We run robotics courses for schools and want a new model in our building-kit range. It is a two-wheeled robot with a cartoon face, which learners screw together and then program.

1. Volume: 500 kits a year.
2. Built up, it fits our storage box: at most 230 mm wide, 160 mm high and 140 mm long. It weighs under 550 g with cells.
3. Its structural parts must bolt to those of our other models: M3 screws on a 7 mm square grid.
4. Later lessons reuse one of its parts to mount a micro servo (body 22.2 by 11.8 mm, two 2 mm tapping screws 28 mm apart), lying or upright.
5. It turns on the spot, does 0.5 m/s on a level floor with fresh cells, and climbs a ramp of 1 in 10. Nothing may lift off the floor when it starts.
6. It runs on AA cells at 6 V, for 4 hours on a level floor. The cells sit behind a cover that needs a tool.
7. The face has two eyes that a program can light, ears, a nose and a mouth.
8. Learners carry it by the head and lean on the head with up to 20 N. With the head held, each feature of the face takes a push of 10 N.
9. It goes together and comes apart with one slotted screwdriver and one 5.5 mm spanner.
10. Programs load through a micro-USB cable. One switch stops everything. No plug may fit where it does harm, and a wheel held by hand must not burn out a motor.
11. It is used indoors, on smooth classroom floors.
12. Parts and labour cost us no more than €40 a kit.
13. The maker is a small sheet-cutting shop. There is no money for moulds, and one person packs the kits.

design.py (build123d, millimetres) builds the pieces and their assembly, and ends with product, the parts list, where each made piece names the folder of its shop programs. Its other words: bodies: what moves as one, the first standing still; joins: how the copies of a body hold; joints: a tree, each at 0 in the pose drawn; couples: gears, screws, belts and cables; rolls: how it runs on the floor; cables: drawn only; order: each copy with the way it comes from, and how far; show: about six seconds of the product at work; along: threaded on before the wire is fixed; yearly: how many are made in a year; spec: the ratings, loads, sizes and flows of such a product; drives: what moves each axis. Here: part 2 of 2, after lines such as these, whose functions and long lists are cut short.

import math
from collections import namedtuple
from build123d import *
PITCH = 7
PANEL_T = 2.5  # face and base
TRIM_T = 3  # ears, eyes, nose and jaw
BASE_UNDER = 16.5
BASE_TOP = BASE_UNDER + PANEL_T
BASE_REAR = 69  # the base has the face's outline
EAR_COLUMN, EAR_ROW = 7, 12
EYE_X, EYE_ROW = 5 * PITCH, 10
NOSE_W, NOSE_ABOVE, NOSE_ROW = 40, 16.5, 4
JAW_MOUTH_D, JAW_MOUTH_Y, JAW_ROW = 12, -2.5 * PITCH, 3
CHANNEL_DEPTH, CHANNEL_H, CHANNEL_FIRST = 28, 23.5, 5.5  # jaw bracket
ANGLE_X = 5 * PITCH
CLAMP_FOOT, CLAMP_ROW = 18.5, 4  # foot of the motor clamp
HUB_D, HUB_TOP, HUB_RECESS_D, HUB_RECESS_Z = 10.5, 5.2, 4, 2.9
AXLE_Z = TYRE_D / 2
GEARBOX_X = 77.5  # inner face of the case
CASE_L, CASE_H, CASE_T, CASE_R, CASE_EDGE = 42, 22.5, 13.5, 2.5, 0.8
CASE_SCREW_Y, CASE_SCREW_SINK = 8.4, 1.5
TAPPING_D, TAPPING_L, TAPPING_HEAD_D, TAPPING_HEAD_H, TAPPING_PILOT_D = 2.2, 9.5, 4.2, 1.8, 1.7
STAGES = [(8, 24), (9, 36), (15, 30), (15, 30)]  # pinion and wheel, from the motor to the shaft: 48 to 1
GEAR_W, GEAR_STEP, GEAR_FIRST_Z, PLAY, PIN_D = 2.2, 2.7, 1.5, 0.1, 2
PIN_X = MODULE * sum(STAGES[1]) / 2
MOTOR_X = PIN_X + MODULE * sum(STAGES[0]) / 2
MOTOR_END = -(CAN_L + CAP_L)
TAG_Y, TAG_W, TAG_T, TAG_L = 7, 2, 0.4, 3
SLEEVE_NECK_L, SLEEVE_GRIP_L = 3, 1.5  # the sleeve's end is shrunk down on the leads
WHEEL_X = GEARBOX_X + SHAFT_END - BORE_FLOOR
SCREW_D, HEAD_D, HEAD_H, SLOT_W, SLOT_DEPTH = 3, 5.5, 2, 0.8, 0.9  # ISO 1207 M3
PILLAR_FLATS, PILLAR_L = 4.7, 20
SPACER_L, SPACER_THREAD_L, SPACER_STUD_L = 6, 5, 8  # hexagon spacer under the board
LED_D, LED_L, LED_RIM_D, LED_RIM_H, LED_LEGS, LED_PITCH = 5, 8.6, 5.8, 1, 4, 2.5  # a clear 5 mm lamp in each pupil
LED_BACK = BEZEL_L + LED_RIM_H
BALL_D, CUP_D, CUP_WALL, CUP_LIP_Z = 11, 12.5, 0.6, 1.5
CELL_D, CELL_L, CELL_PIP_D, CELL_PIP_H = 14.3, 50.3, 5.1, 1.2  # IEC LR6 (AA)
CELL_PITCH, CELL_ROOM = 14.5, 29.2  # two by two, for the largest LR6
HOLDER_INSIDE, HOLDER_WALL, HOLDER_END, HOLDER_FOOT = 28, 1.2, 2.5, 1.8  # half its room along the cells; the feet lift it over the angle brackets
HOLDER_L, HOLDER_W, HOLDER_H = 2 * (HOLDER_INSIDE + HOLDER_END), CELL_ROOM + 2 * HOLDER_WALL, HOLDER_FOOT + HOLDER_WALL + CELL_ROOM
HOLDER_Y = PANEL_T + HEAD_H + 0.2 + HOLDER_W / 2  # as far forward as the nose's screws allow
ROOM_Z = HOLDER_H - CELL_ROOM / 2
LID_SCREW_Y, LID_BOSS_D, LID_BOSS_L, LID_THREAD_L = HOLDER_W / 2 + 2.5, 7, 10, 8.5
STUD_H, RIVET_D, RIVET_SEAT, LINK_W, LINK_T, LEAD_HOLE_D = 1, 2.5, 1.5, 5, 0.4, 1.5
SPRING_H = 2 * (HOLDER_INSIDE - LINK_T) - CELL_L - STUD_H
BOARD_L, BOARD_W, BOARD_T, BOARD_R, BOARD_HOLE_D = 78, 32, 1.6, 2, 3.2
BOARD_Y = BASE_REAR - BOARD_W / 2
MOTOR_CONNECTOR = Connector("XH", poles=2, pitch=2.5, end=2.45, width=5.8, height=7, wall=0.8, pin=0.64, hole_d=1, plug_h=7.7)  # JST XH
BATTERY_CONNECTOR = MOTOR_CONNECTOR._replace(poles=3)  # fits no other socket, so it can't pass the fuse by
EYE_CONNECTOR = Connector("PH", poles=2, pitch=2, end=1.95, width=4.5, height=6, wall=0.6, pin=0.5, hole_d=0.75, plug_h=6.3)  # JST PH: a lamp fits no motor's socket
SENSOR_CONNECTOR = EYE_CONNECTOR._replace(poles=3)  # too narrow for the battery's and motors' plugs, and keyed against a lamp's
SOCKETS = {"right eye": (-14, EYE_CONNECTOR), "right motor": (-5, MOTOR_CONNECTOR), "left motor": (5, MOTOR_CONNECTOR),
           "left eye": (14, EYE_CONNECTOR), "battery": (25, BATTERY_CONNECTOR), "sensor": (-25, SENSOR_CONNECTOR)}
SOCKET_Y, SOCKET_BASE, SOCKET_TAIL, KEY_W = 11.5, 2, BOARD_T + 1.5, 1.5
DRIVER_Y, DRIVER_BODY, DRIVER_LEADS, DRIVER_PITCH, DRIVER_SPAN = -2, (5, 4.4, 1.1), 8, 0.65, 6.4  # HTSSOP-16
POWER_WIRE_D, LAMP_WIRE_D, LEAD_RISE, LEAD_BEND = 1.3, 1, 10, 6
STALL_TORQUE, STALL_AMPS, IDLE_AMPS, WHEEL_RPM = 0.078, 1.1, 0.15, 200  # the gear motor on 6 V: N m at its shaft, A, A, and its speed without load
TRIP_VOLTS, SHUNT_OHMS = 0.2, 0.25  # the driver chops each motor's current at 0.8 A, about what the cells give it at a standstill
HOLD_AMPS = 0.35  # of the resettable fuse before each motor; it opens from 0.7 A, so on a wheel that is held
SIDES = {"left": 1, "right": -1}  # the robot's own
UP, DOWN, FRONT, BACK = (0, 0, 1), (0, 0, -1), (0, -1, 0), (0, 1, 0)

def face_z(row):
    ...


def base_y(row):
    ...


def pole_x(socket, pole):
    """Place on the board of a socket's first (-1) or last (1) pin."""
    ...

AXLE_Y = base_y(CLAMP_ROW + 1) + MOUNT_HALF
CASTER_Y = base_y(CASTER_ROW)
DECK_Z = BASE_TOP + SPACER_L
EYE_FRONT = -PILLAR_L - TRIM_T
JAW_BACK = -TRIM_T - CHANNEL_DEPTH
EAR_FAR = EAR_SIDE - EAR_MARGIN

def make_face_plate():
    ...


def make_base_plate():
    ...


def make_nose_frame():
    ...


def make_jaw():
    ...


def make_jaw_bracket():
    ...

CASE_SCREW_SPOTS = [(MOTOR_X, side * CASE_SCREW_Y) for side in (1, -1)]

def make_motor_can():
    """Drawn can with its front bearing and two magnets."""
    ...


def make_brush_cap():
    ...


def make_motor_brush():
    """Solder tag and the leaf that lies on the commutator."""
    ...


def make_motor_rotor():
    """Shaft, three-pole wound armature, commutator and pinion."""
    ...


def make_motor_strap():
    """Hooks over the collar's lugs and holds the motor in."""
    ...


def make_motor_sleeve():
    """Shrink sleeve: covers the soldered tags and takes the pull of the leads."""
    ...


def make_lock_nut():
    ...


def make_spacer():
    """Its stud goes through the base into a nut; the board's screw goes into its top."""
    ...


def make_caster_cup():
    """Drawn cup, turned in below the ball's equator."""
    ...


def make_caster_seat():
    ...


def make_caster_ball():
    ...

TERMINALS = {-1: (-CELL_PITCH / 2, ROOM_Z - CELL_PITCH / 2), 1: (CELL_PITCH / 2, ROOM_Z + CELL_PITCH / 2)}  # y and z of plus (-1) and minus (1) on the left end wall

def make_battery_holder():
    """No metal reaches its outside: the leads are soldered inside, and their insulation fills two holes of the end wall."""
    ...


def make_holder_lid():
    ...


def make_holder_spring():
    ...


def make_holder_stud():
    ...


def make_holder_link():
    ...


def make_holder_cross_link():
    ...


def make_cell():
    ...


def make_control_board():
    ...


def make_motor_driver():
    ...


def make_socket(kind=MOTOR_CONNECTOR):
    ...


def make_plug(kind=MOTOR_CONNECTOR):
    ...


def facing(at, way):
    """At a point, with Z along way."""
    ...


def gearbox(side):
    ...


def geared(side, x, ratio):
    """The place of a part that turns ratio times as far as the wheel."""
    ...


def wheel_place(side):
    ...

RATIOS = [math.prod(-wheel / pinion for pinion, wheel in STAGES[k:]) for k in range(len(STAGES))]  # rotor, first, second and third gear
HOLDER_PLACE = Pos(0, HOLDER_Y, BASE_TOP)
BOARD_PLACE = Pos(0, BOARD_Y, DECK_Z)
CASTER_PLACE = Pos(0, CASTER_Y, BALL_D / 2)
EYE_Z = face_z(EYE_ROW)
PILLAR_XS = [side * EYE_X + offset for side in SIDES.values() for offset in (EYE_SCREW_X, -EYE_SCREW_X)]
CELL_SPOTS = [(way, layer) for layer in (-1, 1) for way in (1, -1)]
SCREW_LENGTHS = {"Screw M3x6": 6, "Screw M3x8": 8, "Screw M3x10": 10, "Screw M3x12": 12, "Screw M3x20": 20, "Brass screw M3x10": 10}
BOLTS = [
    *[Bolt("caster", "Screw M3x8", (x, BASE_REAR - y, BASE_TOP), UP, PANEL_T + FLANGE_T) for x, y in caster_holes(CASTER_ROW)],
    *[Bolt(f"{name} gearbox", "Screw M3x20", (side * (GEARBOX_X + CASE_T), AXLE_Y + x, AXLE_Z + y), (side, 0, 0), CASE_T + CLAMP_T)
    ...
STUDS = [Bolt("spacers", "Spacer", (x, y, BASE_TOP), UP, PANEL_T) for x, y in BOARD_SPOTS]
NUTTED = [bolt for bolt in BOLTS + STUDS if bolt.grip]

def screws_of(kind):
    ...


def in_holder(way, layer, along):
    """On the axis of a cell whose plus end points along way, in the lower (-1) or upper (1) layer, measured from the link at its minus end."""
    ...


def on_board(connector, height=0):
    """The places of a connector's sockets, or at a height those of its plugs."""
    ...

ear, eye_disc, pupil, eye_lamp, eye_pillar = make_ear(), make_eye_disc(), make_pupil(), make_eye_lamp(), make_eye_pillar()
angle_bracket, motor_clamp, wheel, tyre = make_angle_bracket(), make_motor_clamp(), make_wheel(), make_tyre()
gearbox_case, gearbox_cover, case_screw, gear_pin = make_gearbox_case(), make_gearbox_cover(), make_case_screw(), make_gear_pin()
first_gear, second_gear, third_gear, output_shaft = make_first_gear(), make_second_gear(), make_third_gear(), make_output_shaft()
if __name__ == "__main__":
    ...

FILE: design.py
    motor_can, brush_cap, motor_brush, motor_rotor = make_motor_can(), make_brush_cap(), make_motor_brush(), make_motor_rotor()
    motor_strap, motor_sleeve, nut, spacer = make_motor_strap(), make_motor_sleeve(), make_lock_nut(), make_spacer()
    holder_spring, holder_stud, cell, socket, plug = make_holder_spring(), make_holder_stud(), make_cell(), make_socket(), make_plug()
    holder_link, eye_socket, eye_plug = make_holder_link(), make_socket(EYE_CONNECTOR), make_plug(EYE_CONNECTOR)
    sides = SIDES.values()
    assembly = Compound(children=[
        Location((0, BASE_REAR, BASE_UNDER), (0, 0, 180)) * make_base_plate(),  # Base plate-1
        facing((0, PANEL_T, BASE_TOP), FRONT) * make_face_plate(),  # Face plate-1
        facing((EAR_COLUMN * PITCH, PANEL_T + TRIM_T, face_z(EAR_ROW)), FRONT) * ear,  # Ear-1
        facing((-EAR_COLUMN * PITCH, PANEL_T + TRIM_T, face_z(EAR_ROW)), FRONT) * Rot(0, 0, 90) * ear,  # Ear-2
        *[facing((x, 0, EYE_Z), FRONT) * eye_pillar for x in PILLAR_XS],  # Eye pillar
        *[facing((side * EYE_X, -PILLAR_L, EYE_Z), FRONT) * eye_disc for side in sides],  # Eye disc
        *[facing((side * EYE_X, EYE_FRONT, EYE_Z), FRONT) * pupil for side in sides],  # Pupil
        *[facing((side * EYE_X, EYE_FRONT + LED_BACK, EYE_Z), FRONT) * eye_lamp for side in sides],  # Eye lamp
        facing((0, 0, face_z(NOSE_ROW)), FRONT) * make_nose_frame(),  # Nose frame-1
        Location((0, JAW_BACK + CHANNEL_DEPTH / 2, face_z(JAW_ROW - 2) - CHANNEL_FIRST), (0, 0, 90)) * make_jaw_bracket(),  # Jaw bracket-1
        facing((0, JAW_BACK, face_z(JAW_ROW)), FRONT) * make_jaw(),  # Jaw-1
        *[Location((side * ANGLE_X, PANEL_T, BASE_TOP), (0, 0, 90)) * angle_bracket for side in sides],  # Angle bracket
        *[Location((side * GEARBOX_X, base_y(CLAMP_ROW), BASE_TOP), (0, 0, 90 - 90 * side)) * motor_clamp for side in sides],  # Motor clamp
        *[gearbox(side) * gearbox_case for side in sides],  # Gearbox case
        *[gearbox(side) * gearbox_cover for side in sides],  # Gearbox cover
        *[gearbox(side) * Pos(x, y, CASE_T - CASE_SCREW_SINK) * case_screw for side in sides for x, y in CASE_SCREW_SPOTS],  # Case screw
        *[geared(side, PIN_X, 0) * gear_pin for side in sides],  # Gear pin
        *[geared(side, MOTOR_X, 0) * motor_can for side in sides],  # Motor can
        *[geared(side, MOTOR_X, 0) * brush_cap for side in sides],  # Brush cap
        *[geared(side, MOTOR_X, 0) * Rot(0, 0, turn) * motor_brush for side in sides for turn in (0, 180)],  # Motor brush
        *[geared(side, MOTOR_X, 0) * motor_strap for side in sides],  # Motor strap
        *[geared(side, MOTOR_X, 0) * motor_sleeve for side in sides],  # Motor sleeve
        *[geared(side, MOTOR_X, RATIOS[0]) * motor_rotor for side in sides],  # Motor rotor
        *[geared(side, PIN_X, RATIOS[1]) * first_gear for side in sides],  # First gear
        *[geared(side, 0, RATIOS[2]) * second_gear for side in sides],  # Second gear
        *[geared(side, PIN_X, RATIOS[3]) * third_gear for side in sides],  # Third gear
        *[geared(side, 0, 1) * output_shaft for side in sides],  # Output shaft
        *[wheel_place(side) * wheel for side in sides],  # Wheel
        *[wheel_place(side) * tyre for side in sides],  # Tyre
        CASTER_PLACE * make_caster_cup(),  # Caster cup-1
        CASTER_PLACE * make_caster_seat(),  # Caster seat-1
        CASTER_PLACE * make_caster_ball(),  # Caster ball-1
        *[Location(stud.at) * spacer for stud in STUDS],  # Spacer
        HOLDER_PLACE * make_battery_holder(),  # Battery holder-1
        HOLDER_PLACE * Pos(0, 0, HOLDER_H) * make_holder_lid(),  # Holder lid-1
        *[in_holder(*spot, 0) * holder_spring for spot in CELL_SPOTS],  # Holder spring
        *[in_holder(*spot, SPRING_H + CELL_L + STUD_H) * Rot(180, 0, 0) * holder_stud for spot in CELL_SPOTS],  # Holder stud
        *[HOLDER_PLACE * facing((-HOLDER_INSIDE, 0, ROOM_Z + layer * CELL_PITCH / 2), (1, 0, 0)) * holder_link for layer in (-1, 1)],  # Holder link
        HOLDER_PLACE * facing((HOLDER_INSIDE, 0, ROOM_Z), (-1, 0, 0)) * Rot(0, 0, 45) * make_holder_cross_link(),  # Holder cross link-1
        *[in_holder(*spot, SPRING_H) * cell for spot in CELL_SPOTS],  # Cell
        BOARD_PLACE * make_control_board(),  # Control board-1
        BOARD_PLACE * Pos(0, DRIVER_Y, BOARD_T) * make_motor_driver(),  # Motor driver-1
        *[place * socket for place in on_board(MOTOR_CONNECTOR)],  # Socket
        *[place * eye_socket for place in on_board(EYE_CONNECTOR)],  # Eye socket
        on_board(BATTERY_CONNECTOR)[0] * make_socket(BATTERY_CONNECTOR),  # Battery socket-1
        on_board(SENSOR_CONNECTOR)[0] * make_socket(SENSOR_CONNECTOR),  # Sensor socket-1
        *[place * plug for place in on_board(MOTOR_CONNECTOR, SOCKET_BASE)],  # Plug
        *[place * eye_plug for place in on_board(EYE_CONNECTOR, SOCKET_BASE)],  # Eye plug
        on_board(BATTERY_CONNECTOR, SOCKET_BASE)[0] * make_plug(BATTERY_CONNECTOR),  # Battery plug-1
        *screws_of("Screw M3x6"),  # Screw M3x6
        *screws_of("Screw M3x8"),  # Screw M3x8
        *screws_of("Screw M3x10"),  # Screw M3x10
        *screws_of("Screw M3x12"),  # Screw M3x12
        *screws_of("Screw M3x20"),  # Screw M3x20
        *screws_of("Brass screw M3x10"),  # Brass screw M3x10
        *[facing(bolt.at, bolt.way) * Pos(0, 0, -bolt.grip) * Rot(180, 0, 0) * nut for bolt in NUTTED],  # Lock nut
    ])


# ---------------------------------------------------------------- the product
GEAR_MOTOR = "BO-2 L-shaped gear motor 6 V 1.1 A, 48:1 gearbox, 200 rpm, 0.078 N m at stall"
WHEEL = "BO wheel 70 x 10 with ribbed tyre, socket 5.4 x 3.6"
CASTER = "ball caster 11 mm, three-hole flange"
HOLDER = "closed battery holder 4 x AA, two by two, with leads and an M3 insert for its lid"
YELLOW, BLUE, GEARBOX_YELLOW = "#fbd512 plastic", "#6a9ff5 plastic", "#f3e04a plastic"
GEAR_MOTOR_PARTS = {  # material, finish, grams, copies in one unit
    "Gearbox case": ("ABS", GEARBOX_YELLOW, 4.6, 1),
    "Gearbox cover": ("ABS", GEARBOX_YELLOW, 2, 1),
    "Case screw": ("cold-heading steel C10C", "zinc steel", 0.4, 2),
    "Gear pin": ("steel C45", "steel", 0.3, 1),
    "Motor can": ("steel DC01", "zinc steel", 10, 1),  # with its two ferrite magnets
    "Brush cap": ("PA6", "light grey plastic", 0.8, 1),
    "Motor brush": ("phosphor bronze", "brass", 0.1, 2),
    "Motor strap": ("PC", "clear", 0.4, 1),
    "Motor sleeve": ("PVC", "#303036 plastic", 0.5, 1),
    "Motor rotor": ("electrical steel M400-50A", "copper", 8, 1),  # with its steel shaft, copper windings and plastic pinion
    "First gear": ("acetal (POM)", "white plastic", 0.4, 1),
    "Second gear": ("acetal (POM)", "white plastic", 0.8, 1),
    "Third gear": ("acetal (POM)", "white plastic", 0.7, 1),
    "Output shaft": ("acetal (POM)", "white plastic", 0.9, 1),
}
GEAR_TRAIN = {"wheel": ("Output shaft", 0), "third gear": ("Third gear", PIN_X), "second gear": ("Second gear", 0),
              "first gear": ("First gear", PIN_X), "rotor": ("Motor rotor", MOTOR_X)}  # each joint's piece and its place behind the axle
NUMBERS = {name: n for n, name in enumerate(SIDES, 1)}


def copies(piece, first, last):
    return [f"{piece}-{n}" for n in range(first, last + 1)]


def bought(name, material, finish, grams, **more):
    return {"bought": name, "material": material, "finish": finish, "grams": grams, **more}


def m3(male, start, end, y=0):
    return [{"male": male, "d": SCREW_D, "pitch": 0.5, "from": [0, y, start], "to": [0, y, end]}]


def wheel_torque(amps):
    return round(STALL_TORQUE * (amps - IDLE_AMPS) / (STALL_AMPS - IDLE_AMPS), 3)


def put(pieces, way, travel=30):
    return {"put": pieces, "from": way, "travel": travel}


def nuts_of(joint):
    return [f"Lock nut-{n}" for n, bolt in enumerate(NUTTED, 1) if bolt.joint == joint]


def screwed(joint, nut_path=None):
    """The steps that put in a joint's screws, and then their nuts."""
    mine = [(k, bolt) for k, bolt in enumerate(BOLTS) if bolt.joint == joint]
    way = mine[0][1].way
    steps = [put([f"{bolt.screw}-{sum(b.screw == bolt.screw for b in BOLTS[:k + 1])}" for k, bolt in mine], way)]
    nuts = nuts_of(joint)
    if nuts:
        steps.append({"put": nuts, "path": nut_path} if nut_path else put(nuts, [-v for v in way], 10))
    return steps


def drive_steps(name):
    side, n = SIDES[name], NUMBERS[name]
    unit = [copy for piece, (*_, count) in GEAR_MOTOR_PARTS.items() for copy in copies(piece, count * (n - 1) + 1, count * n)]
    return [{"group": f"{name} drive", "steps": [{"put": unit}, put([f"Motor clamp-{n}"], FRONT, 40), *screwed(f"{name} gearbox")]},
            put([f"@{name} drive"], UP, 40)]


def eye_steps(name):
    n = NUMBERS[name]
    return [{"group": f"{name} eye", "steps": [{"put": [f"Eye disc-{n}"]}, put([f"Pupil-{n}"], FRONT, 10), put([f"Eye lamp-{n}"], BACK, 12)]},
            put([f"@{name} eye"], FRONT)]


PLUGGED = {"Battery plug-1": "Battery socket-1", **{f"{plug}-{n}": f"{socket}-{n}" for plug, socket in (("Plug", "Socket"), ("Eye plug", "Eye socket")) for n in (1, 2)}}
SOLDERED = ["Motor driver-1", *PLUGGED.values(), "Sensor socket-1"]
PLUG_FOOT = DECK_Z + BOARD_T + SOCKET_BASE
PLUG_TOP = PLUG_FOOT + MOTOR_CONNECTOR.plug_h


def lead(socket, pole, d, *points, red=-1):
    """A wire from a plug's first (-1) or last (1) pole, through points with their directions."""
    start = (pole_x(socket, pole), BOARD_Y + SOCKET_Y, PLUG_FOOT + SOCKETS[socket][1].plug_h)
    return {"d": d, "finish": "red plastic" if pole == red else "black plastic", "through": [["frame", at, way] for at, way in ((start, UP), *points)]}


def motor_lead(name, pole):
    """Forward over the board and along its front, clear of the power switch and the start button."""
    side = SIDES[name]
    outward, rise = (side, 0, 0), -side * pole
    tag = (side * (GEARBOX_X + MOTOR_END - TAG_L), AXLE_Y + MOTOR_X, AXLE_Z + rise * TAG_Y)
    neck = (tag[0] - side * (SLEEVE_NECK_L + SLEEVE_GRIP_L), *tag[1:])
    over = (pole_x(f"{name} motor", pole), BOARD_Y, PLUG_TOP + LEAD_RISE + rise)
    edge = (side * BOARD_L / 4, BOARD_Y - BOARD_W / 2 + 3 * POWER_WIRE_D, PLUG_TOP + LEAD_RISE / 2 + rise)
    return lead(f"{name} motor", pole, POWER_WIRE_D, (over, FRONT), (edge, outward), (neck, outward), (tag, outward))


def eye_lead(name, pole):
    """Past the end of the battery box, clear of its lid, and through the face's slot behind the eye."""
    side = SIDES[name]
    close = side * EYE_X + pole * (LAMP_WIRE_D + PLAY) / 2
    slack = (close, HOLDER_Y + HOLDER_W / 2, EYE_Z - 2 * LEAD_RISE)
    leg = (side * EYE_X + pole * LED_PITCH / 2, EYE_FRONT + LED_BACK + LED_LEGS, EYE_Z)
    return lead(f"{name} eye", pole, LAMP_WIRE_D, (slack, (0, -1, 1)), ((close, 2 * PANEL_T, EYE_Z), FRONT), ((close, -PANEL_T, EYE_Z), FRONT), (leg, FRONT), red=1)


def battery_lead(pole):
    """Over the left motor's leads, and through the box's end wall to a contact's rivet."""
    y, z = HOLDER_Y + TERMINALS[pole][0], BASE_TOP + TERMINALS[pole][1]
    outside, inward = HOLDER_L / 2 + 2 * LEAD_BEND, (-1, 0, 0)
    over = (pole_x("battery", pole) + LEAD_RISE, BOARD_Y + SOCKET_Y / 2, PLUG_TOP + 1.5 * LEAD_RISE - pole)
    return lead("battery", pole, POWER_WIRE_D, (over, (1, -1, 0)), ((outside, y + 2 * LEAD_BEND, z + LEAD_BEND / 2), (0, -2, -1)),
                ((HOLDER_L / 2 + 1, y, z), inward), ((HOLDER_INSIDE + RIVET_SEAT, y, z), inward))


product = {
    "name": "Face robot of a wheeled robot building kit",
    "yearly": 500,
    "pieces": {
        "Base plate": {"folder": "base_plate", "material": "PETG", "finish": BLUE},
        "Face plate": {"folder": "face_plate", "material": "PETG", "finish": "#c80f1a plastic"},
        "Ear": {"folder": "ear", "material": "PETG", "finish": BLUE},
        "Eye disc": {"folder": "eye_disc", "material": "PETG", "finish": YELLOW},
        "Nose frame": {"folder": "nose_frame", "material": "PETG", "finish": YELLOW},
        "Jaw": {"folder": "jaw", "material": "PETG", "finish": YELLOW},
        "Jaw bracket": {"folder": "jaw_bracket", "material": "steel DC01", "finish": "#b8141e paint"},
        "Angle bracket": {"folder": "angle_bracket", "material": "steel DC01", "finish": "#f5cf1e paint"},
        "Motor clamp": {"folder": "motor_clamp", "material": "steel DC01", "finish": "zinc steel"},
        "Control board": {"folder": "control_board", "material": "FR4", "finish": "green plastic"},
        **{piece: bought(GEAR_MOTOR, material, finish, grams) for piece, (material, finish, grams, _) in GEAR_MOTOR_PARTS.items()},
        "Case screw": bought(GEAR_MOTOR, *GEAR_MOTOR_PARTS["Case screw"][:3], threads=[{"male": True, "d": TAPPING_D, "pitch": -0.8, "from": [0, 0, 0], "to": [0, 0, -TAPPING_L]}]),
        "Wheel": bought(WHEEL, "ABS", "#ea3f2c plastic", 6),
        "Tyre": bought(WHEEL, "rubber NR", "black rubber", 11),
        "Caster cup": bought(CASTER, "steel DC01", "chrome", 7),
        "Caster seat": bought(CASTER, "steel DC01", "steel", 4),
        "Caster ball": bought(CASTER, "bearing steel 100Cr6", "chrome", 5.5),
        "Eye pillar": bought("hexagon pillar M3 x 20, tapped through", "brass C360", "nickel", 2, threads=m3(False, 0, PILLAR_L)),
        "Pupil": bought("snap-in bezel for a 5 mm lamp", "PA6", "black plastic", 0.2),
        "Eye lamp": {"bought": "LED 5", "finish": "clear"},
        "Spacer": bought("hexagon spacer M3 x 6, male and female", "brass C360", "nickel", 1.1, threads=m3(True, 0, -SPACER_STUD_L) + m3(False, SPACER_L, SPACER_L - SPACER_THREAD_L)),
        "Battery holder": bought(HOLDER, "ABS", "white plastic", 14, threads=m3(False, HOLDER_H, HOLDER_H - LID_THREAD_L, LID_SCREW_Y)),  # the brass insert is drawn as part of its boss
        "Holder lid": bought("lid of the battery holder, sold with it", "ABS", "white plastic", 2.3),
        "Holder spring": bought(HOLDER, "spring steel", "nickel", 0.4),
        "Holder stud": bought(HOLDER, "brass C260", "nickel", 0.2),
        "Holder link": bought(HOLDER, "brass C260", "nickel", 0.3),
        "Holder cross link": bought(HOLDER, "brass C260", "nickel", 0.4),
        "Cell": {"bought": "CELL AA", "finish": "#c9ccd4 paint", "grams": 23},
        "Motor driver": bought("DRV8411PWP dual H-bridge with current limit, 11 V, 1.5 A a channel, 4 A peak", "bakelite", "black plastic", 0.1),
        "Socket": bought("JST XH header B2B-XH-A, 3 A", "PA6", "white plastic", 0.3),
        "Plug": bought("JST XH plug XHP-2, 3 A", "PA6", "white plastic", 0.2),
        "Eye socket": bought("JST PH header B2B-PH-K-S, 2 A", "PA6", "white plastic", 0.2),
        "Eye plug": bought("JST PH plug PHR-2, 2 A", "PA6", "white plastic", 0.1),
        "Battery socket": bought("JST XH header B3B-XH-A, 3 A", "PA6", "white plastic", 0.4),
        "Sensor socket": bought("JST PH header B3B-PH-K-S, 2 A", "PA6", "white plastic", 0.3),
        "Battery plug": bought("JST XH plug XHP-3, 3 A", "PA6", "white plastic", 0.3),
        **{kind: bought(f"ISO1207 M3x{length} slotted cheese head screw", "cold-heading steel C10C", "brass" if "Brass" in kind else "nickel",
                        round(0.35 + 0.045 * length, 1), threads=m3(True, 0, -length)) for kind, length in SCREW_LENGTHS.items()},
        "Lock nut": {"bought": "ISO10511 M3", "finish": "zinc steel"},
    },
    "bodies": {
        "frame": ["Base plate-1"],
        **{f"{name} {joint}": [f"{piece}-{n}"] for name, n in NUMBERS.items() for joint, (piece, _) in GEAR_TRAIN.items()},
        **{f"{name} wheel": [f"Output shaft-{n}", f"Wheel-{n}", f"Tyre-{n}"] for name, n in NUMBERS.items()},
        "caster ball": ["Caster ball-1"],
    },
    "joins": [
        *[[f"{a}-{n}", f"{b}-{n}", how] for n in NUMBERS.values()
          for a, b, how in (("Wheel", "Output shaft", "press"), ("Pupil", "Eye disc", "snap"), ("Eye lamp", "Pupil", "snap"))],
        *[[part, "Control board-1", "solder"] for part in SOLDERED],
        *[[*pair, "snap"] for pair in PLUGGED.items()],
    ],
    # The caster's ball turns without end in every direction
    "joints": [
        *[{"name": f"{name} {joint}", "type": "hinge", "on": "frame", "moves": f"{name} {joint}",
           "at": [side * (GEARBOX_X + CASE_T / 2), AXLE_Y + x, AXLE_Z], "axis": [1, 0, 0]} for name, side in SIDES.items() for joint, (_, x) in GEAR_TRAIN.items()],
        {"name": "caster", "type": "ball", "on": "frame", "moves": "caster ball", "at": [0, CASTER_Y, BALL_D / 2], "axis": [1, 0, 0], "range": {"tilt": [-180, 180], "lean": [-180, 180]}},
    ],
    "couples": [
        {"follows": f"{name} {fast}", "drive": f"{name} {slow}", "ratio": -wheel_teeth / pinion_teeth, "between": [f"{GEAR_TRAIN[fast][0]}-{n}", f"{GEAR_TRAIN[slow][0]}-{n}"]}
        for name, n in NUMBERS.items() for slow, fast, (pinion_teeth, wheel_teeth) in zip(GEAR_TRAIN, list(GEAR_TRAIN)[1:], STAGES[::-1])
    ],
    # Rated is the torque at the hold current of the motor's fuse, peak that at the driver's limit, which holds on reversing too; speed is that without load.
    # At peak the tyres push with 3 N, on 0.49 kg and as much again in the rotors' inertia: 3 m/s2. The caster lifts at 4.2 (mass centre 17 ahead of the axle, 40 high).
    "drives": [{"joint": f"{name} wheel", "by": [f"Motor can-{n}", f"Motor rotor-{n}"], "rated": wheel_torque(HOLD_AMPS), "peak": wheel_torque(TRIP_VOLTS / SHUNT_OHMS),
                "speed": 6 * WHEEL_RPM, "brake": False} for name, n in NUMBERS.items()],
    "rolls": {"along": FRONT, "wheels": [[f"{name} wheel", f"Tyre-{n}"] for name, n in NUMBERS.items()] + [["caster.turn", "Caster ball-1"]]},
    # Battery rail: 6 V from four AA cells, 1.7 A with both motors at their limit, by the battery lead to J1, then fuse F1, polarity guard Q1 and slide switch SW1.
    # SW1 is the stop: it cuts the drives and the logic. The controller can also put the driver to sleep.
    # Logic rail: 5 V from regulator U3, 60 mA of its 150, for controller U1 (ATmega328P), USB bridge U4, infrared receiver U5 and the keyed socket J5 for the kit's sensors.
    # Commands: programs are loaded through the micro-USB socket J6 with SW1 on; button SW2 starts and stops them; a 38 kHz remote steers and stops it through U5.
    # TVS array U6, right behind J6, leads static discharges on the USB data lines to ground.
    # Left and right motor: channels of H-bridge U2 (DRV8411, 1.5 A each), through resettable fuses F3 and F2, by 22 AWG pairs from J3 and J2; it brakes by shorting them.
    # Shunts R6 and R5 set the limit of 0.8 A, and U1 reads them, so it feels a held wheel or a wall.
    # Left and right eye lamp: outputs of U1 through 330 ohms, 6 mA, by 26 AWG pairs from the small sockets D3 and D2. There is no encoder, brake or fan.
    "cables": [
        *[battery_lead(pole) for pole in (-1, 1)],
        *[motor_lead(name, pole) for name in SIDES for pole in (-1, 1)],
        *[eye_lead(name, pole) for name in SIDES for pole in (-1, 1)],
    ],
    # Motors, battery holder and lamps come with their leads and plugs on; a lamp's plug goes through the face's slot as its eye is put on
    "order": [
        {"put": ["Base plate-1"]},
        put(["Caster cup-1", "Caster seat-1", "Caster ball-1"], DOWN),
        *screwed("caster"),
        *drive_steps("left"),
        *drive_steps("right"),
        *screwed("clamps"),
        put(copies("Angle bracket", 1, 2), UP),
        *screwed("feet"),
        {"group": "face", "steps": [
            {"put": ["Face plate-1"]},
            put(copies("Ear", 1, 2), BACK),
            *screwed("ears"),
            put(["Nose frame-1"], FRONT),
            put(["Jaw bracket-1"], FRONT),
            *screwed("nose", nut_path=[[0, -10, 0], [0, 0, 30]]),
            put(copies("Eye pillar", 1, 4), FRONT),
            *screwed("pillars"),
            *eye_steps("right"),
            *eye_steps("left"),
            *screwed("eyes"),
        ]},
        {"put": ["@face"], "path": [[0, -8, 0], [0, 0, 60]]},
        *screwed("angles"),
        put(["Jaw-1"], FRONT),
        *screwed("jaw", nut_path=[[0, 10, 0], [0, 0, 20]]),
        put(copies("Spacer", 1, len(STUDS)), UP),
        put(nuts_of("spacers"), DOWN, 10),
        {"group": "electronics", "steps": [{"put": ["Control board-1"]}, put(SOLDERED, UP, 10)]},
        put(["@electronics"], UP, 40),
        *screwed("board"),
        put(["Battery holder-1", *copies("Holder spring", 1, 4), *copies("Holder stud", 1, 4), *copies("Holder link", 1, 2), "Holder cross link-1"], UP, 40),
        *screwed("holder"),
        put(list(PLUGGED), UP, 15),
        *[put([f"Wheel-{n}", f"Tyre-{n}"], (SIDES[name], 0, 0), 20) for name, n in NUMBERS.items()],
        *[put([cell], UP, 40) for cell in copies("Cell", 1, 4)],
        {"put": ["Holder lid-1"], "path": [[0, 3, 0], [0, 0, 20]]},
        *screwed("lid"),
    ],
    "show": [
        {"light": True, "seconds": 0.5},
        {"move": {"roll": 240}, "seconds": 2.4},
        {"light": False, "seconds": 0.3},
        {"light": True, "seconds": 0.3},
        {"move": {"roll": 0}, "seconds": 2.5},
    ],
    "spec": {"grams": 450, "volts": 6, "run_hours": 4, "size": [2 * (WHEEL_X + HUB_TOP), None, face_z(EAR_ROW) + EAR_FAR],
             "loads": [{"joint": f"{name} wheel", "newton_metres": STALL_TORQUE} for name in SIDES]},
}
